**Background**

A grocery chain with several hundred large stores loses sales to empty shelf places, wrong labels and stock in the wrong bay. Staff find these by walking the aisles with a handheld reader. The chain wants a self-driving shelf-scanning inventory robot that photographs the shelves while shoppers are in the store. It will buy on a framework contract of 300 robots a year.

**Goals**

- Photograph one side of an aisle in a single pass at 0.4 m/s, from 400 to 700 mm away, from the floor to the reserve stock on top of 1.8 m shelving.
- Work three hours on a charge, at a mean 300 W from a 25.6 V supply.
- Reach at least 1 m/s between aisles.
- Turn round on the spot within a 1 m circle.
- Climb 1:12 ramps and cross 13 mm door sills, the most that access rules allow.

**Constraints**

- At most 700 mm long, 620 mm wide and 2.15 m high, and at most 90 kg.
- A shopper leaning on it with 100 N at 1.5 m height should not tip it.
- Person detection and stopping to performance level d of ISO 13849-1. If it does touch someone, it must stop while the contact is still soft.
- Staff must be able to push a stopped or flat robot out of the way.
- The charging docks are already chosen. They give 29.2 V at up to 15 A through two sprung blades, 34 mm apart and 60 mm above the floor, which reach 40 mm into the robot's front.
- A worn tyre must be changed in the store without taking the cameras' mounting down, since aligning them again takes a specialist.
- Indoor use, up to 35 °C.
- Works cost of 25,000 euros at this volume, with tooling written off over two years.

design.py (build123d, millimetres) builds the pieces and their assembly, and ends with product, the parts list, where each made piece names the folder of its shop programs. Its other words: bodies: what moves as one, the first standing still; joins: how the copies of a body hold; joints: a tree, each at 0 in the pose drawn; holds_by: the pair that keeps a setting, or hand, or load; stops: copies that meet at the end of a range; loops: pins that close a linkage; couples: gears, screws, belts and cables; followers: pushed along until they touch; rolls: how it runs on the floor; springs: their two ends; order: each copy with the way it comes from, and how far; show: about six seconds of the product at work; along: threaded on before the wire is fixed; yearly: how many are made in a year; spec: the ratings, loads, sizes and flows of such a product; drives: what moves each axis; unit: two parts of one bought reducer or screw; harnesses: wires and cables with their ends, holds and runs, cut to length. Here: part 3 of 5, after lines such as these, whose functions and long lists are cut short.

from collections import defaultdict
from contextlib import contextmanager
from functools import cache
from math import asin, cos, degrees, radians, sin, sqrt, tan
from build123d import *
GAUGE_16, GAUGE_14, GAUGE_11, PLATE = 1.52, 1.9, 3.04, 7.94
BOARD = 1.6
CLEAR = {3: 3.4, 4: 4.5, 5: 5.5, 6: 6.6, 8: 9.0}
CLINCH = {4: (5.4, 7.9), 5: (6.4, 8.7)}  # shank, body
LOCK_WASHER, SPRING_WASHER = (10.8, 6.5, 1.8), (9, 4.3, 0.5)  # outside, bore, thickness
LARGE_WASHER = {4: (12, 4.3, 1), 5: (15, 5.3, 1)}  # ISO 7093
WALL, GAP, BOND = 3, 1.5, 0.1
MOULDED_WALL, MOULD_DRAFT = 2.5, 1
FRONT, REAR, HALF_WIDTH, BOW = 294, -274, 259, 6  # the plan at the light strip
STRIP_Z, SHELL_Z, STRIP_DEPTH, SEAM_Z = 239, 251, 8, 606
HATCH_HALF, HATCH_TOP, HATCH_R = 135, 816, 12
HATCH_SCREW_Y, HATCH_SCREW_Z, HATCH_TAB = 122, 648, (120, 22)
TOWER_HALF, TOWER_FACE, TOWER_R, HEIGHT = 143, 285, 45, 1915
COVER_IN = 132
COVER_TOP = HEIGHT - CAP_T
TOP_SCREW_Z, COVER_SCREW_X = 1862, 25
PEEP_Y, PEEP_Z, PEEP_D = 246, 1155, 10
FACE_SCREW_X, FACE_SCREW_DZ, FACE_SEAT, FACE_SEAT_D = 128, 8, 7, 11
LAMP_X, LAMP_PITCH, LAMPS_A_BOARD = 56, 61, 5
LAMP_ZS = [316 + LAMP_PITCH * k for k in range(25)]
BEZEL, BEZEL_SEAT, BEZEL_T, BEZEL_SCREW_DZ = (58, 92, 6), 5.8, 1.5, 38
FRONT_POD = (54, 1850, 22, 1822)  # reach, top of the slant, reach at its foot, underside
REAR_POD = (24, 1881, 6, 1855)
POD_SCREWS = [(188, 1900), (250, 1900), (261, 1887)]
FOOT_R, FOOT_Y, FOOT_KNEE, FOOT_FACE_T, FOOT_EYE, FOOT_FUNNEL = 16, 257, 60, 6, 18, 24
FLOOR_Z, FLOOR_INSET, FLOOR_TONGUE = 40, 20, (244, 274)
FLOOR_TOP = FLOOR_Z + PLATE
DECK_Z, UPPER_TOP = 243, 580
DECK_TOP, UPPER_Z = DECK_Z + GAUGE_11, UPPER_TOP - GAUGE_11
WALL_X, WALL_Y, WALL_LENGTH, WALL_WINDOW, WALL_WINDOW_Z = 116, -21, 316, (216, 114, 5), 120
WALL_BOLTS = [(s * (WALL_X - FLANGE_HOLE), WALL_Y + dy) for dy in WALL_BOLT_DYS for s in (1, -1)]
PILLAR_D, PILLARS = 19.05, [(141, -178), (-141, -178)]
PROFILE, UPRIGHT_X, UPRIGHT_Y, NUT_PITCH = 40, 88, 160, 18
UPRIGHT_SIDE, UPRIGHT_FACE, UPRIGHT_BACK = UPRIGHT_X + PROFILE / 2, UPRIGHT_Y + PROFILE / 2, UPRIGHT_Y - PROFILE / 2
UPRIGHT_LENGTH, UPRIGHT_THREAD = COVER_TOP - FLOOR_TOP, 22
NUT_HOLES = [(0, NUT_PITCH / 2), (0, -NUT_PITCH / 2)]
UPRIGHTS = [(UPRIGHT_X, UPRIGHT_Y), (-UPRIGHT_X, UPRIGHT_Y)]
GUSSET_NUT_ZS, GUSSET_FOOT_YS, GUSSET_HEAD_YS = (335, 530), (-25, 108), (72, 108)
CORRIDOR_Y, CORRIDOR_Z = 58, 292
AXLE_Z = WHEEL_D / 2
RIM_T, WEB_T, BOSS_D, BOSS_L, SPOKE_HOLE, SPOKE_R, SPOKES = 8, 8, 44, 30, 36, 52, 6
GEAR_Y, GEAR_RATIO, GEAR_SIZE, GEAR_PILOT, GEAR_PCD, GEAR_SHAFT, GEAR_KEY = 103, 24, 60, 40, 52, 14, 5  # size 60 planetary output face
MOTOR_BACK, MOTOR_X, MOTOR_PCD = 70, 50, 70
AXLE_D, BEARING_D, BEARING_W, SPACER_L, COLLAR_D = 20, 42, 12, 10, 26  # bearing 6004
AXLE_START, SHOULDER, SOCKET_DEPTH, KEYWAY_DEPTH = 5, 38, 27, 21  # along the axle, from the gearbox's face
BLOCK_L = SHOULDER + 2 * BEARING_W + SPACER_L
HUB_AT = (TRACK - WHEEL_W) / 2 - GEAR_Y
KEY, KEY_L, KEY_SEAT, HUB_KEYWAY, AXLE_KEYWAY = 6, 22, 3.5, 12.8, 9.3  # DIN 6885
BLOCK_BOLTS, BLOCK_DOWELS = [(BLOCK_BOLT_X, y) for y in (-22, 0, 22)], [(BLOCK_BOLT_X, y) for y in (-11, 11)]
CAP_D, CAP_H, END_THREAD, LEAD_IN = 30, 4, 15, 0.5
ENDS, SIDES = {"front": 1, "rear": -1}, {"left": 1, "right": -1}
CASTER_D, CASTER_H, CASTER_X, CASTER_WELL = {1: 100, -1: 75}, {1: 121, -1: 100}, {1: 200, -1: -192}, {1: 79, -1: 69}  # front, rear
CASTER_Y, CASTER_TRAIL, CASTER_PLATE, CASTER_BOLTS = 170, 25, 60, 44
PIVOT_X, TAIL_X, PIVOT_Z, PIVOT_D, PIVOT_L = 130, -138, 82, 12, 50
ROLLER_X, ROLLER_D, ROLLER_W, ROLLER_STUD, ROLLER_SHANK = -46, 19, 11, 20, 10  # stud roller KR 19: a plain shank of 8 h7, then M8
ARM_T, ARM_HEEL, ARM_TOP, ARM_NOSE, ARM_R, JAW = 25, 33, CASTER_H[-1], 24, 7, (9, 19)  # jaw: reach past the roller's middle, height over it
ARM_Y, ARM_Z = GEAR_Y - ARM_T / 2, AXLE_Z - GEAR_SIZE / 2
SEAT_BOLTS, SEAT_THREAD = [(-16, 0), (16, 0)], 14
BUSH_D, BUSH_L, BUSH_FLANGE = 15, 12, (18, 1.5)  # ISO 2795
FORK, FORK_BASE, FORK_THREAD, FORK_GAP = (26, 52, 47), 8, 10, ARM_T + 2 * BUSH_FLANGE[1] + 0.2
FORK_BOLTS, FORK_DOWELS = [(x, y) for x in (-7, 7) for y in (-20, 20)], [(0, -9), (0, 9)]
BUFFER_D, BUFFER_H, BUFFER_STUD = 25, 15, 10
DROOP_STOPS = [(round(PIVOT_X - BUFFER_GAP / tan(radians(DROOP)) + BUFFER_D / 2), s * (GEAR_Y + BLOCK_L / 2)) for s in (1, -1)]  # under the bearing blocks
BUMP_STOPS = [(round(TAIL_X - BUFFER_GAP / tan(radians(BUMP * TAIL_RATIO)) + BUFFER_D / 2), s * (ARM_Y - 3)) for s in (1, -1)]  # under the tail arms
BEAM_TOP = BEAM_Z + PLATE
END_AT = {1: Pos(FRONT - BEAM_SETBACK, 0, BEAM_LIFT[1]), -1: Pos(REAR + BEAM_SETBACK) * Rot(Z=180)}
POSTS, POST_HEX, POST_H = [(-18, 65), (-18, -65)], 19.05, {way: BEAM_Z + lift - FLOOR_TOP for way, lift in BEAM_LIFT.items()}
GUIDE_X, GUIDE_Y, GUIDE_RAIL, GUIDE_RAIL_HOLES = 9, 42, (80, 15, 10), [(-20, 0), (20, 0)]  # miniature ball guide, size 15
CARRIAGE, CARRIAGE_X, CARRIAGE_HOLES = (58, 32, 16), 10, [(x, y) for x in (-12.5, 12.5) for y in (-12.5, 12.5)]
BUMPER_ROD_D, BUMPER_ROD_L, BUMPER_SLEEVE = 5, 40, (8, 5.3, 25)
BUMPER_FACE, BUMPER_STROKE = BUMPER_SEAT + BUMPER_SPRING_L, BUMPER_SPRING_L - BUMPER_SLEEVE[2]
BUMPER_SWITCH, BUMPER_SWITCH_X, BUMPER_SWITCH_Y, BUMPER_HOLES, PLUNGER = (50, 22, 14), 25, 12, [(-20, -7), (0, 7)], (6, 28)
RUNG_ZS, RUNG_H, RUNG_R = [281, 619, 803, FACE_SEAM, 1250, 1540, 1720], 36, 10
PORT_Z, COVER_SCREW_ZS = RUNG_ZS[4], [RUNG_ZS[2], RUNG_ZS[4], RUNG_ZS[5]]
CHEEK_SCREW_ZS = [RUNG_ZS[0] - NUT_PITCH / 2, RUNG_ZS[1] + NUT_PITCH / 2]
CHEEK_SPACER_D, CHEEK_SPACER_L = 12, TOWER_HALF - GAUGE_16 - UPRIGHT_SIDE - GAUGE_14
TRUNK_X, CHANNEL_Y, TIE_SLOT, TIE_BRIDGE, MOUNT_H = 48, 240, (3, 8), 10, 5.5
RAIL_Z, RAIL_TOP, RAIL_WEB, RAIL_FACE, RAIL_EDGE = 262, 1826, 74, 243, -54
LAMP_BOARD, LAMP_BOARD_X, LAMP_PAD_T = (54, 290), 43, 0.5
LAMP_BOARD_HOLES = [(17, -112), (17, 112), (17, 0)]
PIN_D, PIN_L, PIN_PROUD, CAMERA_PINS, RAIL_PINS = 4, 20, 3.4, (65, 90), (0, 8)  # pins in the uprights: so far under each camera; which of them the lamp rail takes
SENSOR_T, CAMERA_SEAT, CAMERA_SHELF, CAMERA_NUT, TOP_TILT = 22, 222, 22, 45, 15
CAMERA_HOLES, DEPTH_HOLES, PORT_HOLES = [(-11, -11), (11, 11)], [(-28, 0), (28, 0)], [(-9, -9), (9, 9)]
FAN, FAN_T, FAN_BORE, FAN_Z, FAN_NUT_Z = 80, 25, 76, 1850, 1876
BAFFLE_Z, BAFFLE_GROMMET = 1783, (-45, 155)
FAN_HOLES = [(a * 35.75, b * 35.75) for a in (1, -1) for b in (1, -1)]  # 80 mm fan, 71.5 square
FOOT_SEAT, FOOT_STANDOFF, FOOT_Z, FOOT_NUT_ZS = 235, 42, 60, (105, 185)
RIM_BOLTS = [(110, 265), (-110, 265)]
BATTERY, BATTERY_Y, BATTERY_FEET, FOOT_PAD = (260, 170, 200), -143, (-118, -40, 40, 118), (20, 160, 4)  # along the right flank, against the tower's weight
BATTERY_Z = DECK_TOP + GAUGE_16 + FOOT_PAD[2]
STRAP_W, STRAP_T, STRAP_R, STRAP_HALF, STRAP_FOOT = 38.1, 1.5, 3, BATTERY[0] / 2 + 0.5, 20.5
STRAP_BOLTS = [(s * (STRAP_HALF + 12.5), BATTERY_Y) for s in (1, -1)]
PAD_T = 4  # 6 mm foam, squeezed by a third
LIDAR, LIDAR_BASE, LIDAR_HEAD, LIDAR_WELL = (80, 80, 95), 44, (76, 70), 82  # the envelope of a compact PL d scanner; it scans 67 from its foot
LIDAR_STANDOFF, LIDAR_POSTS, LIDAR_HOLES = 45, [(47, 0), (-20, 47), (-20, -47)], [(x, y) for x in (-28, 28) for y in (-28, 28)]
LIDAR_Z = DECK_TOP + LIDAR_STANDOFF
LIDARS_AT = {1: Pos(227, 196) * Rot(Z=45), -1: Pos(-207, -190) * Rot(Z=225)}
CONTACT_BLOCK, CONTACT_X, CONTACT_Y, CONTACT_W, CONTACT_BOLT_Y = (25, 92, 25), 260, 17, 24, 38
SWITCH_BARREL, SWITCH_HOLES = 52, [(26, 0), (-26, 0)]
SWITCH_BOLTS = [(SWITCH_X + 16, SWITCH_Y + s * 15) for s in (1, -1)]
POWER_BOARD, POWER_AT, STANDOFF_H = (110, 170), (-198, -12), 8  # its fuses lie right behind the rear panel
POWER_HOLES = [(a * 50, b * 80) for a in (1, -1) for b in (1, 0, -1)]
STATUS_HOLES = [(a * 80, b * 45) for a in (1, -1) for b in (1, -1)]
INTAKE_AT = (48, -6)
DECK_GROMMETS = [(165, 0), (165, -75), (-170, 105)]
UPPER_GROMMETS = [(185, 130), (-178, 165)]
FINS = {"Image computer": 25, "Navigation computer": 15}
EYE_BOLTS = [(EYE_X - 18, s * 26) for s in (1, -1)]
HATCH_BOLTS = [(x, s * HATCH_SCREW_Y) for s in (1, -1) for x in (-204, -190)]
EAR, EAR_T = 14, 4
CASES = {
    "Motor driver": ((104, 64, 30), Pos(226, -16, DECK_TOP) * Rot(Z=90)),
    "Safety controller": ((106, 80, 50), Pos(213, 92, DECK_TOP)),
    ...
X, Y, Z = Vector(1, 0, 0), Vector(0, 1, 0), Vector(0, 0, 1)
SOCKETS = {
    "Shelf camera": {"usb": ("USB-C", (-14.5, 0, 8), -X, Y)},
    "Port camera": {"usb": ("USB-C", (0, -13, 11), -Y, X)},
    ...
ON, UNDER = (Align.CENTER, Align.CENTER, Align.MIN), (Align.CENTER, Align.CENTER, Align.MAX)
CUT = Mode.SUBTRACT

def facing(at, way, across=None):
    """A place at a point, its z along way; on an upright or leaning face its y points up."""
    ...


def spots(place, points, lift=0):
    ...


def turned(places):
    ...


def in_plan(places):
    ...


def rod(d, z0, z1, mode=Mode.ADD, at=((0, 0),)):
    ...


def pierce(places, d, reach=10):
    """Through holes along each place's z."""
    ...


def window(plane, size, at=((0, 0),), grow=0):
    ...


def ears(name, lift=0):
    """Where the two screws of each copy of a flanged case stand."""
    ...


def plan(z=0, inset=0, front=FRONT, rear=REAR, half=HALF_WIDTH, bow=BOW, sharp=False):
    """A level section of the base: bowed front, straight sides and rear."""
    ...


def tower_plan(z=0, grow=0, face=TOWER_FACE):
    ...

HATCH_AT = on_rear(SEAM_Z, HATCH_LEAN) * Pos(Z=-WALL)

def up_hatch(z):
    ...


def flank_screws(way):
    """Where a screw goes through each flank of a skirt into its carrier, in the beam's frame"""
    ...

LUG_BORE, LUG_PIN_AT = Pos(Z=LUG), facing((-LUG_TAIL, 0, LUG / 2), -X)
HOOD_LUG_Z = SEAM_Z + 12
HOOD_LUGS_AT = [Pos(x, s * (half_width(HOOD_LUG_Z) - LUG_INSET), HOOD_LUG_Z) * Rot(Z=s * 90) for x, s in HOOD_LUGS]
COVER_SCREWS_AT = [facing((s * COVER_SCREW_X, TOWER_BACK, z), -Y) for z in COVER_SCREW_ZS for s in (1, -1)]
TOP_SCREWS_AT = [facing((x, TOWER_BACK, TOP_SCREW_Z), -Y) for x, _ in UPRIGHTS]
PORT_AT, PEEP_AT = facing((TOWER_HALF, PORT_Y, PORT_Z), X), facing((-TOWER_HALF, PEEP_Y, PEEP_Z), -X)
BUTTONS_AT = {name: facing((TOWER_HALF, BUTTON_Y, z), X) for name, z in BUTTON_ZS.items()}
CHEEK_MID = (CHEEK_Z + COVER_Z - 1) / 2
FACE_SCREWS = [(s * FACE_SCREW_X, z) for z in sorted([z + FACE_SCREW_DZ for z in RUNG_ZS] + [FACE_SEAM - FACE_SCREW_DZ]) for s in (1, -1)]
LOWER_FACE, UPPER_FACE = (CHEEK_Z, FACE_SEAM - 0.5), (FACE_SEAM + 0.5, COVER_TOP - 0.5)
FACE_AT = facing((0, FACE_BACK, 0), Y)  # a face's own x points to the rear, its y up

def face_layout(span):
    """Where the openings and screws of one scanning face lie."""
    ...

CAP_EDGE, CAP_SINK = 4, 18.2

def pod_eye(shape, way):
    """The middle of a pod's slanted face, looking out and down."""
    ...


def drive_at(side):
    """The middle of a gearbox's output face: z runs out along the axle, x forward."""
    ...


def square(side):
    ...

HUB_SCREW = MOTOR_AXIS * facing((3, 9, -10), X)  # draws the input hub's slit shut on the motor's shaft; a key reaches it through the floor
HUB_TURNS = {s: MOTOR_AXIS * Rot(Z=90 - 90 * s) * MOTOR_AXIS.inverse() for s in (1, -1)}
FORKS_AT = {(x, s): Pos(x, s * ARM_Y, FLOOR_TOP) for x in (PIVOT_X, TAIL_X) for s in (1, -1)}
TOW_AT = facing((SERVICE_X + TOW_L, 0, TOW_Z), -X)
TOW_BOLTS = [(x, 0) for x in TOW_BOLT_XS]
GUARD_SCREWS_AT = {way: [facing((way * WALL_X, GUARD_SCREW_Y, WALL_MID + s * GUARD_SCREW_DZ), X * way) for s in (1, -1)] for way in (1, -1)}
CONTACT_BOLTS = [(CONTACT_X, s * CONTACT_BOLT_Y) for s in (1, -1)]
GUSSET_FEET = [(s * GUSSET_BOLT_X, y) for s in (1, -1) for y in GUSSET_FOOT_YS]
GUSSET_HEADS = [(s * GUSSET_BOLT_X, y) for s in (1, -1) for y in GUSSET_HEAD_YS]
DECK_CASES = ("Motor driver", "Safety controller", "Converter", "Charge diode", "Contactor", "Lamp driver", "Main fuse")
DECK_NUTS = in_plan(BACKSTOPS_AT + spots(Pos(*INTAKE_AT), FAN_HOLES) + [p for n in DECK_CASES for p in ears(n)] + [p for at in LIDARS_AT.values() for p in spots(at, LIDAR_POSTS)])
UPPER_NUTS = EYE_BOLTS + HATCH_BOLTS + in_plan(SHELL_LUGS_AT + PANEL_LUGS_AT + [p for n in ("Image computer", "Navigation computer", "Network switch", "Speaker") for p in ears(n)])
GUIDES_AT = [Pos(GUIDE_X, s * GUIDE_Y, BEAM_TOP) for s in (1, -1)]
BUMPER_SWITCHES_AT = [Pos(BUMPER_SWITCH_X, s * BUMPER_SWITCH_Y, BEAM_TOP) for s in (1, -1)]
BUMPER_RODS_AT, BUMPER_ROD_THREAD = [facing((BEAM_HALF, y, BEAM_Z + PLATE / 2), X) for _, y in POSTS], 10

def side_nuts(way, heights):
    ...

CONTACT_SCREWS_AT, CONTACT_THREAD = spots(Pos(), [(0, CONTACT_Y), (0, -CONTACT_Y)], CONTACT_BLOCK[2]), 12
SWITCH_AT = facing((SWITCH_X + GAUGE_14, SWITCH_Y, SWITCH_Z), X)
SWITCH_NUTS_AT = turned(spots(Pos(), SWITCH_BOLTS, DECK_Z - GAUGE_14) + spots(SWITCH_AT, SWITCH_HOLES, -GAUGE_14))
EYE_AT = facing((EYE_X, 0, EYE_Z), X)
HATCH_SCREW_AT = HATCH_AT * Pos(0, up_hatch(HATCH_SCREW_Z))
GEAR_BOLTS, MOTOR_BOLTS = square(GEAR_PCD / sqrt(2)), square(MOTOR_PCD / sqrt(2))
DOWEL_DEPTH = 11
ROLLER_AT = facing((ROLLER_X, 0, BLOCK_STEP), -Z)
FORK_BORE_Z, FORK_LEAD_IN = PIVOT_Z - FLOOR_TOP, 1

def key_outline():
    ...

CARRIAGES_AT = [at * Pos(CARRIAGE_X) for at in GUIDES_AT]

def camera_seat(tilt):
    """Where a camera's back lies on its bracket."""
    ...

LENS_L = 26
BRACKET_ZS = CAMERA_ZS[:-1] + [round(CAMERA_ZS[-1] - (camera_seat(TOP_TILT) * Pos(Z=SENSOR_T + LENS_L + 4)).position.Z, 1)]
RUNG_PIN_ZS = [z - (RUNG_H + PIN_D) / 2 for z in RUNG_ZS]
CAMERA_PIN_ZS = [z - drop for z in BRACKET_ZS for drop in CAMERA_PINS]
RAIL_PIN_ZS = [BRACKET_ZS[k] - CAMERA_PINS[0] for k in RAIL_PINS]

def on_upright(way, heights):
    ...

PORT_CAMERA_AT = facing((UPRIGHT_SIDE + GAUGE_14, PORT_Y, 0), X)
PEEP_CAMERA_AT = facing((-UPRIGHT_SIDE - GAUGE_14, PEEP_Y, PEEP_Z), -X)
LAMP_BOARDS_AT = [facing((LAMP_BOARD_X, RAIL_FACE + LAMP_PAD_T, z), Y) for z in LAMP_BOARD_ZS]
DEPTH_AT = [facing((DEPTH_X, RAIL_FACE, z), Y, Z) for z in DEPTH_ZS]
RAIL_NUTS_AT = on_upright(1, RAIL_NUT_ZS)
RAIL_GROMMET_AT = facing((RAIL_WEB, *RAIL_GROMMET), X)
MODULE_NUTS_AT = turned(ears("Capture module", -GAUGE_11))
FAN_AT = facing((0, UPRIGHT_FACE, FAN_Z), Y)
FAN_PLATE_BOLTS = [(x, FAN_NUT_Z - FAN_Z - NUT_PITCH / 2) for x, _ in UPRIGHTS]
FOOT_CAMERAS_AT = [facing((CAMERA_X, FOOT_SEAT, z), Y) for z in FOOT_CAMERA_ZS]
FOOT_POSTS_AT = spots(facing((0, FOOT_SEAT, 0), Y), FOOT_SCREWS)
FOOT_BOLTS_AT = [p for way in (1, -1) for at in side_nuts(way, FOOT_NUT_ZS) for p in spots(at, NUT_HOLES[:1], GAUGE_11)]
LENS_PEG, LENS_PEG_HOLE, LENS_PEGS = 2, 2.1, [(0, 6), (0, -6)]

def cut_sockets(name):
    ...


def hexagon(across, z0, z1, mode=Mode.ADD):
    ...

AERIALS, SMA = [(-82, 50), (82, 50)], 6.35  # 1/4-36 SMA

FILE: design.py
def motor_section(name, d, z0, z1, bore):
    """One can of the motor's stack, with its socket on a boss."""
    with BuildPart() as can:
        rod(d, z0, z1)
        (_, at, _, _), = SOCKETS[name].values()
        with Locations((0, 0, at[2])):
            Box(at[0], 20, 12, align=(Align.MIN, Align.CENTER, Align.CENTER))
        rod(bore, z0, min(z1, 117), CUT)
        cut_sockets(name)
    return can.part


def make_motor_stator():
    with BuildPart() as stator:
        add(motor_section("Motor stator", 57, 0, 85, 8.1))
        extrude(window(Plane.XY, (GEAR_SIZE, GEAR_SIZE, 4)), amount=6)
        rod(29.96, -2, 0)
        rod(8.1, -2, 6, CUT)
        rod(29, 14.9, 68.1, CUT)
        rod(CLEAR[4], 0, 6, CUT, MOTOR_BOLTS)
    return stator.part


def make_motor_rotor():
    with BuildPart() as rotor:
        rod(8, -20, 115)
        rod(28, 15, 68)
    return rotor.part


def make_motor_brake():
    return motor_section("Motor brake", 55, 85, 105, 8.4)


def make_motor_encoder():
    return motor_section("Motor encoder", 48, 105, 120, 8.4)


def make_wheel_key():
    with BuildPart() as key:
        extrude(key_outline(), amount=KEY)
    return key.part


def make_dowel(d, length):
    with BuildPart() as dowel:
        rod(d, 0, length)
        chamfer(dowel.edges().filter_by(GeomType.CIRCLE), d / 10)
    return dowel.part


def make_pivot_bush():
    """z = 0 is the cheek's inner face."""
    with BuildPart() as bush:
        rod(BUSH_D, BUSH_FLANGE[1] - BUSH_L, 0)
        rod(BUSH_FLANGE[0], 0, BUSH_FLANGE[1])
        rod(PIVOT_D + 0.04, -BUSH_L, BUSH_L, CUT)
        chamfer(bush.edges().group_by(Axis.Z)[0], 0.4)
    return bush.part


def make_guide_rail():
    long, wide, high = GUIDE_RAIL
    with BuildPart() as rail:
        Box(*GUIDE_RAIL, align=ON)
        pierce([facing((0, s * wide / 2, high - 3), X) for s in (1, -1)], 2.4, long)  # the races
        rod(3.5, 0, high, CUT, GUIDE_RAIL_HOLES)
        rod(6, high - 4.5, high, CUT, GUIDE_RAIL_HOLES)
    return rail.part


def make_guide_carriage():
    (long, wide, high), (_, gauge, top) = CARRIAGE, GUIDE_RAIL
    with BuildPart() as carriage:
        extrude(window(Plane.XY.offset(4), (long, wide, 1)), amount=high - 4)
        Box(long, gauge + 0.6, top + 0.3, align=ON, mode=CUT)
        with Locations(*[facing((0, s * gauge / 2, top - 3), X) for s in (1, -1)]):
            Cylinder(1.18, long)  # the rows of balls
        rod(3, high - 4.5, high, CUT, CARRIAGE_HOLES)
    return carriage.part


def make_roller_stud():
    """z = 0 is the face that it seats on."""
    with BuildPart() as stud:
        rod(8, -ROLLER_STUD, ROLLER_W + 1.2)
        rod(15, 0, 0.55)
        rod(15, ROLLER_W + 0.65, ROLLER_W + 1.2)
        hexagon(4, ROLLER_W - 3, ROLLER_W + 1.2, CUT)
    return stud.part


def make_rubber_buffer():
    with BuildPart() as buffer:
        rod(BUFFER_D, 0, BUFFER_H)
        rod(6, -BUFFER_STUD, 0)
    return buffer.part


CASTER_AXLE = {way: facing((-CASTER_TRAIL, 0, d / 2 - CASTER_H[way]), Y) for way, d in CASTER_D.items()}


def make_caster_plate():
    with BuildPart() as plate:
        extrude(window(Plane.XY, (CASTER_PLATE, CASTER_PLATE, 6)), amount=-3)
        rod(44, -10, -3)
        rod(12.1, -10, -4, CUT)
        rod(18.2, -4, 0, CUT)
        rod(CLEAR[6], -3, 0, CUT, square(CASTER_BOLTS))
    return plate.part


def make_caster_fork(way):
    x, _, z = CASTER_AXLE[way].position
    with BuildPart() as fork:
        with BuildSketch(Plane.XZ) as cheek:
            Polygon((-22, -12), (x - 10, z - 9), (x + 7, z - 9), (18, -20), (18, -12), align=None)
            fillet(cheek.vertices().group_by(Axis.Y)[0], 7)
        extrude(amount=15, both=True)
        with Locations((0, 0, -16)):
            Box(CASTER_H[way], 25, CASTER_H[way], align=UNDER, mode=CUT)
        rod(44, -16, -10.1)
        rod(12, -11, -3.9)
        rod(18, -3.9, -1)
        with Locations(CASTER_AXLE[way]):
            rod(8, -17, 17)
    return fork.part


def make_caster_wheel(way):
    with BuildPart() as wheel:
        rod(CASTER_D[way], -11, 11)
        fillet(wheel.edges().filter_by(GeomType.CIRCLE), 5)
        rod(20, -12.4, 12.4)
        rod(8.1, -13, 13, CUT)
    return wheel.part


def make_battery():
    with BuildPart() as pack:
        Box(*BATTERY, align=ON)
        fillet(pack.edges(), 5)
        cut_sockets("Battery")
    return pack.part


def make_battery_pad():
    with BuildPart() as pad:
        Box(BATTERY[0] - 20, 38, PAD_T, align=ON)
    return pad.part


def make_battery_foot():
    with BuildPart() as foot:
        Box(*FOOT_PAD, align=ON)
    return foot.part


def make_lidar():
    with BuildPart() as lidar:
        extrude(window(Plane.XY, (*LIDAR[:2], 8)), amount=LIDAR_BASE)
        with Locations((0, 0, LIDAR_BASE)):
            Cone(LIDAR_HEAD[0] / 2, LIDAR_HEAD[1] / 2, LIDAR[2] - LIDAR_BASE, align=ON)
        rod(4, 0, 7, CUT, LIDAR_HOLES)
        cut_sockets("Lidar")
    return lidar.part


def sensor(name, size, holes, lenses, lens_d, lens_l):
    with BuildPart() as body:
        extrude(window(Plane.XY, size), amount=SENSOR_T)
        rod(lens_d, SENSOR_T, SENSOR_T + lens_l, at=lenses)
        rod(lens_d - 3, SENSOR_T + lens_l - 1, SENSOR_T + lens_l, CUT, lenses)
        rod(CLEAR[3], 0, SENSOR_T, CUT, holes)
        cut_sockets(name)
    return body.part


def make_shelf_camera():
    return sensor("Shelf camera", (29, 29, 2), CAMERA_HOLES, [(0, 0)], 16, LENS_L)  # M12 x 0.5 lens


def make_port_camera():
    return sensor("Port camera", (26, 26, 2), PORT_HOLES, [(0, 0)], 14, 4)


def make_depth_sensor():
    return sensor("Depth sensor", (64, 24, 4), DEPTH_HOLES, [(-13, 0), (13, 0)], 12, 3)


def make_lamp_lens():
    with BuildPart() as lens:
        rod(15, 0, 5)
        rod(LENS_PEG, -1.4, 0, at=LENS_PEGS)
        with Locations((0, 0, 5)):
            Cone(7.5, 14, 17, align=ON)
        rod(28, 22, 25)
        rod(9, 0, 4, CUT)
    return lens.part


def make_fan():
    with BuildPart() as fan:
        extrude(window(Plane.XY, (FAN, FAN, 4)), amount=FAN_T)
        rod(FAN_BORE - 1, 0, FAN_T, CUT)
        rod(32, 0, FAN_T)
        with Locations((0, 0, FAN_T - 1), (0, 0, 1)):  # finger guards
            with GridLocations(9, 0, 8, 1):
                Box(2, FAN - 2, 2)
        with Locations((0, 0, FAN_T / 2)):
            with PolarLocations(25, 7):
                Box(22, 18, 1.2, rotation=(45, 0, 0))
        rod(CLEAR[4], 0, FAN_T, CUT, FAN_HOLES)
        cut_sockets("Fan")
    return fan.part


PLUNGER_AT = facing((BUMPER_FACE - BUMPER_SWITCH_X, 0, BUMPER_SWITCH[2] / 2), X)  # its tip


def make_bumper_switch():
    long, wide, high = BUMPER_SWITCH
    with BuildPart() as switch:
        extrude(window(Plane.XY, (long, wide, 2)), amount=high)
        pierce([PLUNGER_AT], PLUNGER[0] + 0.1, PLUNGER[1] + BUMPER_STROKE + 2)
        rod(CLEAR[3], 0, high, CUT, BUMPER_HOLES)
        rod(6, high - 4, high, CUT, BUMPER_HOLES)
        cut_sockets("Bumper switch")
    return switch.part


def make_switch_plunger():
    with BuildPart() as plunger:
        rod(PLUNGER[0], -PLUNGER[1], 0)
        fillet(plunger.edges().group_by(Axis.Z)[-1], 1.5)
    return plunger.part


def make_main_switch():
    with BuildPart() as switch:
        extrude(window(Plane.XY, (64, 24, 10)), amount=EAR_T)
        rod(34, 0, 40)
        rod(22, -SWITCH_BARREL, 0)
        with Locations((0, 0, -SWITCH_BARREL)):
            Box(4, 12, 15, align=ON, mode=CUT)  # its key goes in through the skirt
        rod(CLEAR[4], 0, EAR_T, CUT, SWITCH_HOLES)
        cut_sockets("Main switch")
    return switch.part


def make_stop_button():
    with BuildPart() as button:
        rod(40, 16, 28)
        fillet(button.edges().group_by(Axis.Z)[-1], 7)
        rod(22, -16, 16)
        rod(29, 0, 6)
    return button.part


def make_push_button():
    with BuildPart() as button:
        rod(29, 0, 6)
        chamfer(button.edges().group_by(Axis.Z)[-1], 1.5)
        rod(22, -16, 0)
        rod(21, 6, 7)
    return button.part


def make_key_switch():
    with BuildPart() as lock:
        rod(29, 0, 6)
        chamfer(lock.edges().group_by(Axis.Z)[-1], 1.5)
        rod(22, -16, 0)
        rod(19, 6, 12)
        with Locations((0, 0, 12)):
            Box(2.5, 9, 22, align=UNDER, mode=CUT)
    return lock.part


def make_contacts(name):
    """The contact block behind a button, with its ring nut."""
    with BuildPart() as block:
        rod(29, -8, -GAUGE_16)
        extrude(window(Plane.XY.offset(-8), (30, 30, 3)), amount=-28)
        rod(22, -17, 0, CUT)
        cut_sockets(name)
    return block.part


def make_aerial():
    with BuildPart() as aerial:
        rod(10, 0, 60)
        fillet(aerial.edges().group_by(Axis.Z)[-1], 4)
        rod(SMA, -5, 0)
    return aerial.part


STRIP_FEED = Vector(REAR + STRIP_DEPTH, -140, SHELL_Z - 2.5)

def make_light_strip():
    with BuildPart() as strip:
        extrude(plan(STRIP_Z), amount=SHELL_Z - STRIP_Z - 0.5)
        extrude(plan(STRIP_Z, STRIP_DEPTH), amount=SHELL_Z, mode=CUT)
        extrude(tower_plan(0, GAP), amount=SHELL_Z, mode=CUT)
    return strip.part


def make_grommet(hole, bore, sheet):
    with BuildPart() as grommet:
        rod(min(hole + 6, 1.2 * hole), -2, 0)
        rod(hole, 0, sheet)
        rod(hole + 6, sheet, sheet + 2)
        rod(bore, -2, sheet + 2, CUT)
    return grommet.part


def make_tie_mount():
    """The bundle lies along x on its bridge."""
    with BuildPart() as mount:
        extrude(window(Plane.XY, (19, 19, 2)), amount=1.5)
        Box(10, 5, MOUNT_H, align=ON)
        with Locations((0, 0, 1.5)):
            Box(6, 5, MOUNT_H - 2.7, align=ON, mode=CUT)
    return mount.part


def make_ball_stud():
    seat = HOOD_LUG_Z - UPPER_TOP - 2
    with BuildPart() as stud:
        rod(4, -6, 0)
        hexagon(10, 0, seat)
        rod(6.6, seat, seat + 9)
        with Locations((0, 0, seat + 9.4)):
            Sphere(4)
    return stud.part


# ---------------------------------------------------------------- standard parts
CAP_HEADS = {3: (5.5, 2.5), 4: (7, 3), 5: (8.5, 4), 6: (10, 5), 8: (13, 6)}  # head, key
BUTTON_HEADS = {3: (5.7, 1.65, 2), 4: (7.6, 2.2, 2.5), 5: (9.5, 2.75, 3), 6: (10.5, 3.3, 4)}  # head, height, key


def make_cap_screw(d, length):
    head, key = CAP_HEADS[d]
    with BuildPart() as screw:
        rod(head, 0, d)
        rod(d, -length, 0)
        hexagon(key, 0.45 * d, d, CUT)
    return screw.part


SHOULDER_SCREWS = {5: (9, 4, 3, 4, 8)}  # head, its height, key, thread, its length


def make_shoulder_screw(d, length):
    head, high, key, thread_d, thread_l = SHOULDER_SCREWS[d]
    with BuildPart() as screw:
        rod(head, 0, high)
        rod(d, -length, 0)
        rod(thread_d, -length - thread_l, -length)
        hexagon(key, 0.4 * high, high, CUT)
    return screw.part


def make_button_screw(d, length):
    head, high, key = BUTTON_HEADS[d]
    with BuildPart() as screw:
        with BuildSketch(Plane.XZ):
            with BuildLine():
                dome = RadiusArc((head / 2, 0.15 * high), (0.21 * head, high), -0.6 * head)
                Polyline(dome @ 1, (0, high), (0, -length), (d / 2, -length), (d / 2, 0), (head / 2, 0), dome @ 0)
            make_face()
        revolve(axis=Axis.Z)
        hexagon(key, 0.3 * high, high, CUT)
    return screw.part


def make_set_screw(d, length):
    with BuildPart() as screw:
        rod(d, -length, 0)
        chamfer(screw.edges().group_by(Axis.Z)[0], 0.6)
        hexagon(d / 2, -3, 0, CUT)
    return screw.part


def make_countersunk_screw(d, length):
    with BuildPart() as screw:
        Cone(d / 2, 1.12 * d, 0.62 * d, align=UNDER)
        rod(d, -length, 0)
        hexagon(5, -3, 0, CUT)
    return screw.part


def make_tapping_screw(length):
    with BuildPart() as screw:
        rod(5.5, 0, 2.4)
        fillet(screw.edges().group_by(Axis.Z)[-1], 1)
        rod(2.9, 2.3 - length, 0)
        with Locations((0, 0, -length)):
            Cone(0.3, 1.45, 2.3, align=ON)
        with Locations((0, 0, 2.4)):
            Box(3, 0.7, 2.6, mode=CUT)
            Box(0.7, 3, 2.6, mode=CUT)
    return screw.part


def make_nut():
    with BuildPart() as nut:
        hexagon(5.5, 0, 2.4)
        rod(3, 0, 2.4, CUT)
    return nut.part


def make_clinch_nut(d):
    with BuildPart() as nut:
        rod(CLINCH[d][0], -0.9, 0)
        rod(CLINCH[d][1], 0, 2)
        rod(d, -0.9, 2, CUT)
    return nut.part


def make_insert(d, length):
    with BuildPart() as insert:
        rod(d + 1, -length, 0)
        rod(d, -length, 0, CUT)
    return insert.part


def make_slot_nut():
    """For slot 8; z = 0 is the profile's face."""
    with BuildPart() as nut:
        with Locations((0, 0, -3)):
            Box(15, NUT_PITCH + 12, 4, align=UNDER)
            Box(7.8, NUT_PITCH + 12, 2, align=ON)
        rod(5, -7, 0, CUT, NUT_HOLES)
    return nut.part


def make_standoff(d, length, stud=6):
    with BuildPart() as standoff:
        hexagon(d + 3 if d > 3 else 5.5, 0, length)
        rod(d, -stud, 0)
        rod(d, max(length - 10, 1), length, CUT)
    return standoff.part


# ================================================================ where each copy goes, in the order of assembly
# Machine screws in metal go in with medium thread locker, which is not listed as a join
PLACES, PLACE_OF = defaultdict(list), {}
BODIES, JOINS, ORDER = defaultdict(list, frame=[]), [], []
BENCHES = [ORDER]


def copy_of(name, place, body=None):
    PLACES[name].append(place)
    copy = f"{name}-{len(PLACES[name])}"
    PLACE_OF[copy] = place
    if body:
        BODIES[body].append(copy)
    return copy


def axis_of(place):
    return Plane(place).z_dir


def step(copies, way=None, travel=60, **how):
    move = {} if way is None else {"from": [round(v, 5) for v in way], "travel": travel}
    BENCHES[-1].append({"put": copies, **move, **how})


def start(name, place=Pos(), body=None):
    """The first piece on a bench."""
    copy = copy_of(name, place, body)
    step([copy])
    return copy


def fit(name, places=(Pos(),), way=None, travel=60, body=None, join=None, **how):
    """Puts copies of a piece on, each along its own z unless a way is given. join: (copy, kind)."""
    copies, by_way = [copy_of(name, place, body) for place in places], defaultdict(list)
    for copy in copies:
        by_way[tuple(round(v, 5) + 0.0 for v in (axis_of(PLACE_OF[copy]) if way is None else way))].append(copy)
        if join:
            JOINS.append([copy, *join])
    for direction, some in by_way.items():
        step(some, direction, travel, **how)
    return copies


@contextmanager
def group(name, way=None, travel=300, **how):
    """What is fitted inside is built aside, and then put on as one."""
    BENCHES.append([])
    yield
    steps = BENCHES.pop()
    BENCHES[-1].append({"group": name, "steps": steps})
    step(["@" + name], way, travel, **how)


def from_above(points, z):
    return [Pos(x, y, z) for x, y in points]


def from_below(points, z=FLOOR_Z):
    return [Pos(x, y, z) * Rot(X=180) for x, y in points]


def clinch(sheet, places, d=4, body=None):
    fit(f"Clinch nut M{d}", places, travel=15, body=body, join=(sheet, "press"))  # the sheet flows into the nut's knurl and undercut


def set_insert(block):
    fit("Insert M4", turned([PLACE_OF[block]]), join=(block, "press"))  # knurled, and melted in


MOUNTS = {}


def stick_mount(name, on, at, way, along=Z):
    """A tie mount that faces way, for a bundle that runs in the direction along."""
    MOUNTS[name], = fit("Tie mount", [facing(at, way, along)], travel=25, join=(on, "glue"))


CASTERS = {f"{end} {side}": (way, Pos(CASTER_X[way], s * CASTER_Y, CASTER_H[way])) for end, way in ENDS.items() for side, s in SIDES.items()}
ROCKER_OF = {f"{end} {side}": f"{side} {rocker}" for end, rocker in zip(ENDS, ("arm", "tail")) for side in SIDES}
PLUNGERS = {f"{end} plunger {k}": END_AT[way] * at * PLUNGER_AT for end, way in ENDS.items() for k, at in enumerate(BUMPER_SWITCHES_AT, 1)}


def motor_at(s):
    return facing((MOTOR_X, s * (GEAR_Y - MOTOR_BACK), AXLE_Z), X, Z)


def build_wall(end, way):
    with group(f"{end} wall", Z):
        wall = start(f"{end.title()} wall")
        bolts = [p for p in WALL_BOLTS if p[0] * way > 0]
        clinch(wall, from_above(bolts, FLOOR_TOP + GAUGE_11) + from_below(bolts, DECK_Z - GAUGE_11), 5)
        clinch(wall, turned(p * Pos(Z=-GAUGE_11) for p in GUARD_SCREWS_AT[way]))


def fit_fork(name, at):
    with group(f"{name} fork", Z):
        clevis = start("Pivot fork", at)
        fit("Pivot bush", [at * facing((0, k * FORK_GAP / 2, FORK_BORE_Z), Y * -k) for k in (1, -1)], travel=BUSH_L, join=(clevis, "press"))
        fit("Dowel", turned(spots(at, FORK_DOWELS, FORK_BASE + 1)), join=(clevis, "press"))
    fit("Screw M5x16", turned(spots(at, FORK_BOLTS, -PLATE)))


def pin_rocker(body, x, s):
    fit("Pivot pin", [facing((x, s * (ARM_Y - PIVOT_L / 2), PIVOT_Z), Y * s)], body=body)
    fit("Set screw M5x8", [Pos(x, s * ARM_Y, PIVOT_Z + PIVOT_D / 2 + 8)], body=body)


def build_drive(side, s):
    """A drive on its arm goes forward through the front wall's window, and down into its fork."""
    at, out, arm, wheel, rotor = drive_at(s), Y * s, f"{side} arm", f"{side} wheel", f"{side} rotor"
    fit_fork(arm, FORKS_AT[PIVOT_X, s])
    with group(f"{side} drive", path=[[0, 0, 10], [-150, 0, 0], [0, 0, 300]]):
        block = start("Bearing block", at, arm)
        fit("Dowel", turned(spots(at, BLOCK_DOWELS, DOWEL_DEPTH - 1)), body=arm, join=(block, "press"))
        step([copy_of("Roller stud", at * ROLLER_AT, arm), copy_of("Roller ring", at * ROLLER_AT * Pos(Z=0.6), f"{side} roller")], -out)
        fit("Swing arm", [facing((0, s * ARM_Y, 0), -Y)], -out, body=arm)
        fit("Screw M6x40", turned(spots(at, BLOCK_BOLTS, -ARM_T)), body=arm)
        with group(f"{side} axle", out, 120):
            axle = start("Axle", at, wheel)
            for z in (SHOULDER, BLOCK_L - BEARING_W):
                inner, outer = copy_of("Bearing inner ring", at * Pos(Z=z), wheel), copy_of("Bearing outer ring", at * Pos(Z=z), arm)
                step([inner, outer], out, 90)
                JOINS.extend([[inner, axle, "press"], [outer, block, "glue"]])
                fit("Bearing spacer", [at * Pos(Z=z + BEARING_W)], travel=80, body=wheel)
        with group(f"{side} gear motor", -out):
            pinion, shaft = copy_of("Gearbox input", at * HUB_TURNS[s], rotor), copy_of("Motor rotor", motor_at(s), rotor)
            step([copy_of("Gearbox case", at, arm), copy_of("Gearbox output", at, wheel), pinion])
            step([copy_of(name, motor_at(s), arm) for name in ("Motor stator", "Motor brake", "Motor encoder")] + [shaft], X, 140)
            fit("Screw M4x12", spots(motor_at(s), MOTOR_BOLTS, 6), travel=140, body=arm)
            fit("Screw M3x8", [at * HUB_TURNS[s] * HUB_SCREW], body=rotor)
            JOINS.append([pinion, shaft, "clamp"])
        fit("Hub shield", [at * Pos(Z=BLOCK_L)], body=arm)
        fit("Screw M5x80", spots(at, GEAR_BOLTS, BLOCK_L + GAUGE_14), travel=100, body=arm)
        fit("Wheel key", [at], X, body=wheel)
    pin_rocker(arm, PIVOT_X, s)
    with group(wheel, out, 120):
        hub = start("Wheel hub", at * Pos(Z=HUB_AT), wheel)
        fit("Tyre", [at * Pos(Z=HUB_AT)], -out, body=wheel, join=(hub, "glue"))
    fit("End cap", [at * Pos(Z=HUB_AT + BOSS_L)], body=wheel)
    fit("Lock washer", [at * Pos(Z=HUB_AT + BOSS_L + CAP_H)], body=wheel)
    fit("Screw M6x16", [at * Pos(Z=HUB_AT + BOSS_L + CAP_H + LOCK_WASHER[2])], body=wheel)


def build_tail(side, s):
    """A tail arm goes forward through its fork and the rear wall's window, until its jaw is on the roller."""
    tail = f"{side} tail"
    fit_fork(tail, FORKS_AT[TAIL_X, s])
    fit("Tail arm", [facing((0, s * ARM_Y, 0), -Y)], -X, 220, tail)
    pin_rocker(tail, TAIL_X, s)


def build_caster(name):
    (way, seat), arm, end = CASTERS[name], ROCKER_OF[name], name.split()[0].title()
    at = seat * Rot(Z=180 * (seat.position.Y < 0))
    with group(f"{name} caster", Z):
        start("Caster beam", at, arm)
        step([copy_of(f"{end} caster plate", seat, arm), copy_of(f"{end} caster fork", seat, f"{name} fork"), copy_of(f"{end} caster wheel", seat * CASTER_AXLE[way], f"{name} caster")], -Z)
        fit("Screw M6x10", turned(spots(seat, square(CASTER_BOLTS), -3)), travel=140, body=arm)
    fit("Button screw M6x20", spots(at * Pos(0, ARM_Y - CASTER_Y), SEAT_BOLTS, PLATE), body=arm)


def build_bumper(end, way):
    at, bumper = END_AT[way], f"{end} bumper"
    for rail_at, carriage_at in zip(GUIDES_AT, CARRIAGES_AT):
        fit("Guide rail", [at * rail_at])
        fit("Screw M3x12", spots(at * rail_at, GUIDE_RAIL_HOLES, GUIDE_RAIL[2] - 4.5))
        fit("Guide carriage", [at * carriage_at], X * way, 80, bumper)
    for k, switch_at in enumerate(BUMPER_SWITCHES_AT, 1):
        plunger = f"{end} plunger {k}"
        step([copy_of("Bumper switch", at * switch_at), copy_of("Switch plunger", PLUNGERS[plunger], plunger)], Z)
        fit("Screw M3x16", spots(at * switch_at, BUMPER_HOLES, BUMPER_SWITCH[2] - 4))
    seats = [at * p * Pos(Z=LARGE_WASHER[4][2]) for p in BUMPER_RODS_AT]
    fit("Large washer M4", [at * p for p in BUMPER_RODS_AT])
    fit("Bumper sleeve", seats)
    fit("Bumper spring", seats)
    with group(f"{end} carrier", X * way, 150):
        carrier = start(f"{end.title()} carrier", at, bumper)
        clinch(carrier, turned(at * p * Pos(Z=-WALL - GAUGE_11) for p in flank_screws(way)), 5, bumper)
    fit("Screw M3x6", [at * p for carriage_at in CARRIAGES_AT for p in spots(carriage_at, CARRIAGE_HOLES, CARRIAGE[2] + GAUGE_11)], body=bumper)
    fit("Bumper rod", [p * Pos(Z=BUMPER_ROD_L) for p in seats])


def build_end(end, way):
    """A beam with its bumper; two screws hold it."""
    at = END_AT[way]
    feet = in_plan(spots(at, POSTS))
    fit(f"{end.title()} post", from_above(feet, FLOOR_TOP), travel=220)
    fit("Screw M8x20", from_below(feet))
    with group(f"{end} bumper", Z):
        start("Bumper beam", at)
        build_bumper(end, way)
    fit("Screw M8x20", spots(at, POSTS, BEAM_TOP), travel=150)


def build_chassis():
    start("Floor plate", Pos(Z=FLOOR_Z))
    fit("Rubber buffer", from_above(DROOP_STOPS + BUMP_STOPS, FLOOR_TOP))
    build_wall("front", 1)
    fit("Screw M5x14", from_below(WALL_BOLTS[::2]))
    for name, y in (("left motor", 30), ("brakes", -8), ("right motor", -50)):
        stick_mount(name, "Front wall-1", (WALL_X, y, 204), X)
    for side, s in SIDES.items():
        build_drive(side, s)
    build_wall("rear", -1)
    fit("Screw M5x14", from_below(WALL_BOLTS[1::2]))
    fit("Wheel guard", way=-Y, travel=120)
    fit("Screw M4x8", [p * Pos(Z=GAUGE_16) for p in GUARD_SCREWS_AT[1] + GUARD_SCREWS_AT[-1]])
    for side, s in SIDES.items():
        build_tail(side, s)
    for name in CASTERS:
        build_caster(name)
    fit("Tow block", [TOW_AT], Z)
    fit("Screw M6x20", from_below(TOW_BOLTS))
    block_at = Pos(CONTACT_X, 0, FLOOR_TOP)
    fit("Contact block", [block_at], travel=220)
    fit("Screw M4x30", from_above(CONTACT_BOLTS, FLOOR_TOP + CONTACT_BLOCK[2]))
    fit("Charging contact", [block_at * p for p in CONTACT_SCREWS_AT])
    fit("Spring washer", [block_at * p * Pos(Z=GAUGE_14) for p in CONTACT_SCREWS_AT])  # keeps the ring terminal pressed as the block creeps
    fit("Screw M4x12", [block_at * p * Pos(Z=GAUGE_14 + SPRING_WASHER[2]) for p in CONTACT_SCREWS_AT])
    for end, way in ENDS.items():
        build_end(end, way)


def fit_sensors(name, places, holes):
    fit(name, places)
    fit("Screw M3x25", [p for at in places for p in spots(at, holes, SENSOR_T)])


def fit_cases(*names):
    for name in names:
        fit(name, CASES[name][1:], travel=140)
    fit("Screw M4x10", [p for name in names for p in ears(name, EAR_T)], travel=140)


def fit_fan(place):
    fit("Fan", [place])
    fit("Screw M4x30", spots(place, FAN_HOLES, FAN_T))


def build_lower_deck():
    with group("lower deck", Z):
        deck = start("Lower deck", Pos(Z=DECK_Z))
        clinch(deck, from_below(GUSSET_FEET + STRAP_BOLTS, DECK_Z), 5)
        clinch(deck, from_below(DECK_NUTS, DECK_Z))
        fit("Grommet", from_above(DECK_GROMMETS, DECK_Z))
        fit("Pillar", from_above(PILLARS, DECK_TOP))
        fit("Screw M6x16", from_below(PILLARS, DECK_Z))
        with group("main switch", -Z):
            clinch(start("Switch bracket"), SWITCH_NUTS_AT)
            fit("Main switch", [SWITCH_AT])
            fit("Screw M4x8", spots(SWITCH_AT, SWITCH_HOLES, EAR_T))
        fit("Screw M4x8", from_above(SWITCH_BOLTS, DECK_TOP))
    fit("Battery tray", [Pos(0, BATTERY_Y, DECK_TOP)], travel=350)
    fit("Screw M5x10", from_above(WALL_BOLTS[4:], DECK_TOP))
    fit("Button screw M5x10", from_above(WALL_BOLTS[:4], DECK_TOP + GAUGE_16))
    fit("Battery foot", [Pos(x, BATTERY_Y, DECK_TOP + GAUGE_16) for x in BATTERY_FEET], join=("Battery tray-1", "glue"))
    fit_fan(Pos(*INTAKE_AT, DECK_TOP) * Rot(Z=-90))


def equip_lower_deck():
    fit_cases(*DECK_CASES)
    for end, way in ENDS.items():
        at = LIDARS_AT[way] * Pos(Z=LIDAR_Z)
        fit("Lidar standoff", spots(at, LIDAR_POSTS, -LIDAR_STANDOFF))
        with group(f"{end} lidar", Z, 140):
            start("Lidar plate", at)
            fit("Lidar", turned([at]))
            fit("Screw M4x8", spots(at, LIDAR_HOLES, GAUGE_11))
        fit("Screw M4x8", spots(at, LIDAR_POSTS, GAUGE_11))
    fit("Board standoff", spots(Pos(*POWER_AT), POWER_HOLES, DECK_TOP))
    fit("Power board", [Pos(*POWER_AT, DECK_TOP + STANDOFF_H)])
    fit("Screw M3x6", spots(Pos(*POWER_AT), POWER_HOLES, DECK_TOP + STANDOFF_H + BOARD))
    fit("Battery", [Pos(0, BATTERY_Y, BATTERY_Z)], travel=350)
    fit("Battery pad", [Pos(0, BATTERY_Y, BATTERY_Z + BATTERY[2])], join=("Battery-1", "glue"))
    fit("Battery strap", [Pos(0, BATTERY_Y, DECK_TOP)], travel=350)
    fit("Screw M5x10", from_above(STRAP_BOLTS, DECK_TOP + STRAP_T))


def start_upright(way, own_nuts, pin_zs):
    upright = start("Upright", Pos(way * UPRIGHT_X, UPRIGHT_Y, FLOOR_TOP))
    ends = on_upright(way, [FAN_NUT_Z]) + [facing((way * UPRIGHT_X, UPRIGHT_BACK, TOP_SCREW_Z - NUT_PITCH / 2), -Y)]
    fit("Slot nut", side_nuts(way, [*FOOT_NUT_ZS, *RUNG_ZS, *GUSSET_NUT_ZS]) + own_nuts + ends, Z, UPRIGHT_LENGTH)
    fit("Locating pin", [p * Pos(Z=PIN_PROUD - PIN_L) for p in side_nuts(way, RUNG_PIN_ZS) + on_upright(way, pin_zs)], travel=30, join=(upright, "press"))


def build_spine():
    camera_nuts, peep_nuts = on_upright(-1, [z - CAMERA_NUT for z in BRACKET_ZS]), side_nuts(-1, [PEEP_Z])
    start_upright(-1, camera_nuts + peep_nuts, CAMERA_PIN_ZS)
    *lower, top = [Pos(Z=z) for z in BRACKET_ZS]
    fit("Camera bracket", lower, Y)
    fit("Top camera bracket", [top], Y)
    fit("Peep plate", way=-X)
    fit("Screw M5x10", [p for at in camera_nuts for p in spots(at, NUT_HOLES, GAUGE_11)] + spots(*peep_nuts, NUT_HOLES, GAUGE_14))
    fit_sensors("Shelf camera", [at * camera_seat(0) for at in lower] + [top * camera_seat(TOP_TILT)], CAMERA_HOLES)
    fit_sensors("Port camera", [PEEP_CAMERA_AT], PORT_HOLES)
    for k, z in enumerate(RUNG_ZS, 1):
        with group(f"rung {k}", -Y):
            rung = start("Rung", Pos(Z=z))
            nuts = turned(spots(FACE_AT, [p for p in FACE_SCREWS if abs(p[1] - z) < RUNG_H], -GAUGE_14))
            nuts += turned(p * Pos(Z=-GAUGE_16 - GAUGE_14) for p in COVER_SCREWS_AT if abs(p.position.Z - z) < RUNG_H)
            clinch(rung, nuts)
            for name, way, last in (("fan", -1, 7), ("network", 1, 6)):
                if 1 < k <= last:
                    stick_mount(f"{name} {k}", rung, (way * TRUNK_X, COVER_IN + GAUGE_14, z), Y)
            if 1 < k <= 5:
                stick_mount(f"buttons {k}", rung, (UPRIGHT_SIDE + GAUGE_14, CHANNEL_Y, z), X)
    screw_rungs(-1)
    with group("lamp column", Y):
        start_upright(1, RAIL_NUTS_AT, RAIL_PIN_ZS)
        with group("lamp rail", Y):
            clinch(start("Lamp rail"), MODULE_NUTS_AT)
        fit("Screw M5x10", [p for at in RAIL_NUTS_AT for p in spots(at, NUT_HOLES[:1], GAUGE_11)])
        fit("Small grommet", [RAIL_GROMMET_AT])
        fit_cases("Capture module")
        fit_sensors("Depth sensor", DEPTH_AT, DEPTH_HOLES)
        fit("Lamp pad", [at * Pos(Z=-LAMP_PAD_T) for at in LAMP_BOARDS_AT])
        boards = fit("Lamp board", LAMP_BOARDS_AT)
        fit("Screw M3x6", [p for at in LAMP_BOARDS_AT for p in spots(at, LAMP_BOARD_HOLES, BOARD)])
        lenses = fit("Lamp lens", [facing((LAMP_X, RAIL_FACE + LAMP_PAD_T + BOARD, z), Y) for z in LAMP_ZS])
        JOINS.extend([lens, boards[k // LAMPS_A_BOARD], "glue"] for k, lens in enumerate(lenses))
    screw_rungs(1)
    port = Pos(Z=PORT_Z) * PORT_CAMERA_AT
    fit("Port camera", [port])
    fit("Button screw M3x30", spots(port, PORT_HOLES, SENSOR_T))
    fit("Nut M3", turned(spots(port, PORT_HOLES, -GAUGE_14)), travel=12)
    with group("exhaust fan", Z):
        clinch(start("Fan plate"), spots(FAN_AT, FAN_HOLES, GAUGE_11))
        fit("Small grommet", [Pos(*BAFFLE_GROMMET, BAFFLE_Z)])
        fit_fan(facing((0, UPRIGHT_FACE, FAN_Z), -Y))
    fit("Screw M5x10", spots(FAN_AT, FAN_PLATE_BOLTS, GAUGE_11))
    seats = [facing((x, UPRIGHT_BACK, TOP_SCREW_Z), -Y) for x, _ in UPRIGHTS]
    fit("Large washer M5", seats)  # bridges the slot
    fit("Cover standoff", [p * Pos(Z=LARGE_WASHER[5][2]) for p in seats])


def screw_rungs(way):
    """All but the two holes a side that the cheeks' long screws take."""
    places = [p for at in side_nuts(way, RUNG_ZS) for p in spots(at, NUT_HOLES, GAUGE_14)]
    fit("Screw M5x10", [p for p in places if round(p.position.Z) not in CHEEK_SCREW_ZS])


def raise_tower():
    with group("spine", Z, 600):
        build_spine()
    fit("Screw M8x25", from_below(UPRIGHTS))
    with group("foot bracket", Y):
        bracket = start("Foot bracket")
        clinch(bracket, turned(p * Pos(Z=-GAUGE_11) for p in FOOT_POSTS_AT))
        fit_sensors("Shelf camera", FOOT_CAMERAS_AT, CAMERA_HOLES)
    fit("Screw M5x10", FOOT_BOLTS_AT, travel=20)
    for name, way in (("Front gusset", 1), ("Rear gusset", -1)):
        with group(name.lower(), path=[[way * 2, 0, 0], [0, 0, 12], [way * 8, 0, 0], [0, 0, 90], [way * 300, 0, 0]]):
            brace = start(name)
            clinch(brace, from_below([p for p in GUSSET_HEADS if p[0] * way > 0], UPPER_Z - GAUGE_11), 5)
            fit("Grommet", [facing((way * UPRIGHT_SIDE, CORRIDOR_Y, CORRIDOR_Z), X * way)])
        fit("Screw M5x10", [p for at in side_nuts(way, GUSSET_NUT_ZS) for p in spots(at, NUT_HOLES, GAUGE_11)])
    fit("Screw M5x10", from_above(GUSSET_FEET, DECK_TOP + GAUGE_11))
    for way in (1, -1):
        seats = [p * Pos(Z=GAUGE_14) for p in side_nuts(way, CHEEK_SCREW_ZS)]
        fit("Cheek spacer", seats)
        fit("Tower cheek", [Pos(Z=CHEEK_MID) * Rot(Y=90 - 90 * way)], Y, 160)
        fit("Screw M5x45", [p * Pos(Z=CHEEK_SPACER_L + GAUGE_16) for p in seats])


def build_upper_deck():
    with group("upper deck", path=[[0, 0, 5], [0, -500, 0]]):
        clinch(start("Upper deck", Pos(Z=UPPER_Z)), from_below(UPPER_NUTS, UPPER_Z))
    fit("Screw M5x10", from_above(GUSSET_HEADS, UPPER_TOP))
    fit("Screw M6x16", from_above(PILLARS, UPPER_TOP))
    fit("Grommet", from_above(UPPER_GROMMETS, UPPER_Z))
    fit("Stud grommet", from_above(in_plan(HOOD_LUGS_AT), UPPER_Z))
    fit_cases("Image computer", "Navigation computer", "Network switch", "Speaker")
    size, place = CASES["Image computer"]
    fit("Aerial", spots(place, AERIALS, size[2]))
    for size, place in (CASES[name] for name in FINS):
        fit_fan(place * Pos(Z=size[2]))
    fit("Eye bracket")
    for side, s in SIDES.items():
        with group(f"{side} hatch bracket", Z):
            at = Pos(0, s * HATCH_SCREW_Y)
            clinch(start("Hatch bracket", at), turned([at * HATCH_SCREW_AT * Pos(Z=-GAUGE_11)]))
    fit("Screw M4x8", from_above(EYE_BOLTS + HATCH_BOLTS, UPPER_TOP + GAUGE_11))
    fit_sensors("Depth sensor", [EYE_AT], DEPTH_HOLES)

def cover_tower():
    with group("tower cover", path=[[0, -3, 0], [0, 0, 80], [0, -600, 0]]):
        cover = start("Tower cover")
        fit("Port window", turned(at * Pos(Z=-GAUGE_16) for at in (PORT_AT, PEEP_AT)), join=(cover, "glue"))
    fit("Button screw M4x8", COVER_SCREWS_AT)
    fit("Button screw M5x6", TOP_SCREWS_AT)
    for name, at in BUTTONS_AT.items():
        step([copy_of(f"{name} block", at)], path=[[-8, 0, 0], [0, 150, 0]])
        fit({"Stop": "Stop button", "Reset": "Push button", "Release": "Key switch"}[name], [at])
    for name, shape, way in (("Front pod", FRONT_POD, 1), ("Rear pod", REAR_POD, -1)):
        seat, feet = pod_eye(shape, way) * Pos(Z=-MOULDED_WALL - SENSOR_T), [facing((way * TOWER_HALF, y, z), X * -way) for y, z in POD_SCREWS]
        with group(name.lower(), X * way):
            start(name)
            step([copy_of("Depth sensor", seat)], path=[list(axis_of(seat) * -4), [-way * 80, 0, 0]])
            fit("Button screw M3x30", spots(pod_eye(shape, way), DEPTH_HOLES))
            fit("Nut M3", turned(spots(seat, DEPTH_HOLES)), travel=12)
        fit("Tapping screw", [p * Pos(Z=GAUGE_16) for p in feet])
    for name, span in (("Lower face", LOWER_FACE), ("Upper face", UPPER_FACE)):
        at = face_layout(span)
        fit(name, [FACE_AT])
        fit("Button screw M4x12", spots(FACE_AT, at["screws"], FACE_SEAT))
        fit("Depth bezel", spots(FACE_AT, at["depth"], BEZEL_SEAT))
        fit("Tapping screw", spots(FACE_AT, at["bezel screws"], BEZEL_SEAT + BEZEL_T))
    fit("Tower cap", [Pos(Z=COVER_TOP)])
    fit("Countersunk screw M8x25", from_above(UPRIGHTS, HEIGHT - (CAP_SINK - 2.24 * 8) / 2))
    fit("Foot standoff", FOOT_POSTS_AT)
    fit("Foot rim", way=Y)
    fit("Screw M5x10", from_below(RIM_BOLTS, FLOOR_Z - GAUGE_11))
    fit("Foot face", [facing((0, FOOT_SEAT + FOOT_STANDOFF, 0), Y)])
    fit("Button screw M4x12", [p * Pos(Z=FOOT_STANDOFF + FOOT_FACE_T) for p in FOOT_POSTS_AT])


def fit_status_panel(end, shell, board_at, lens_at, out):
    frame, = fit(f"{end} frame", [board_at], -out, join=(shell, "glue"))
    fit(f"{end} lens", [lens_at], out, join=(frame, "glue"))
    fit("Status board", [board_at * Pos(Z=-BOARD)], -axis_of(board_at))
    fit("Tapping screw", turned(spots(board_at, STATUS_HOLES, -BOARD)))


HATCH_TAB_AT = HATCH_AT * Pos(0, up_hatch(HATCH_TOP) - 4, -BOND)


def over_lug(at):
    """The way in from outside, and down."""
    return [[0, 0, 45], [round(v) for v in Plane(at).x_dir * 120]]


def screw_lugs(screw, lugs):
    """To 0.6 N m only: the lugs are plastic."""
    for at in lugs:
        step([copy_of("Large washer M4", at * LUG_BORE)], path=over_lug(at))
        step([copy_of(screw, at * LUG_BORE * Pos(Z=LARGE_WASHER[4][2]))], path=over_lug(at))
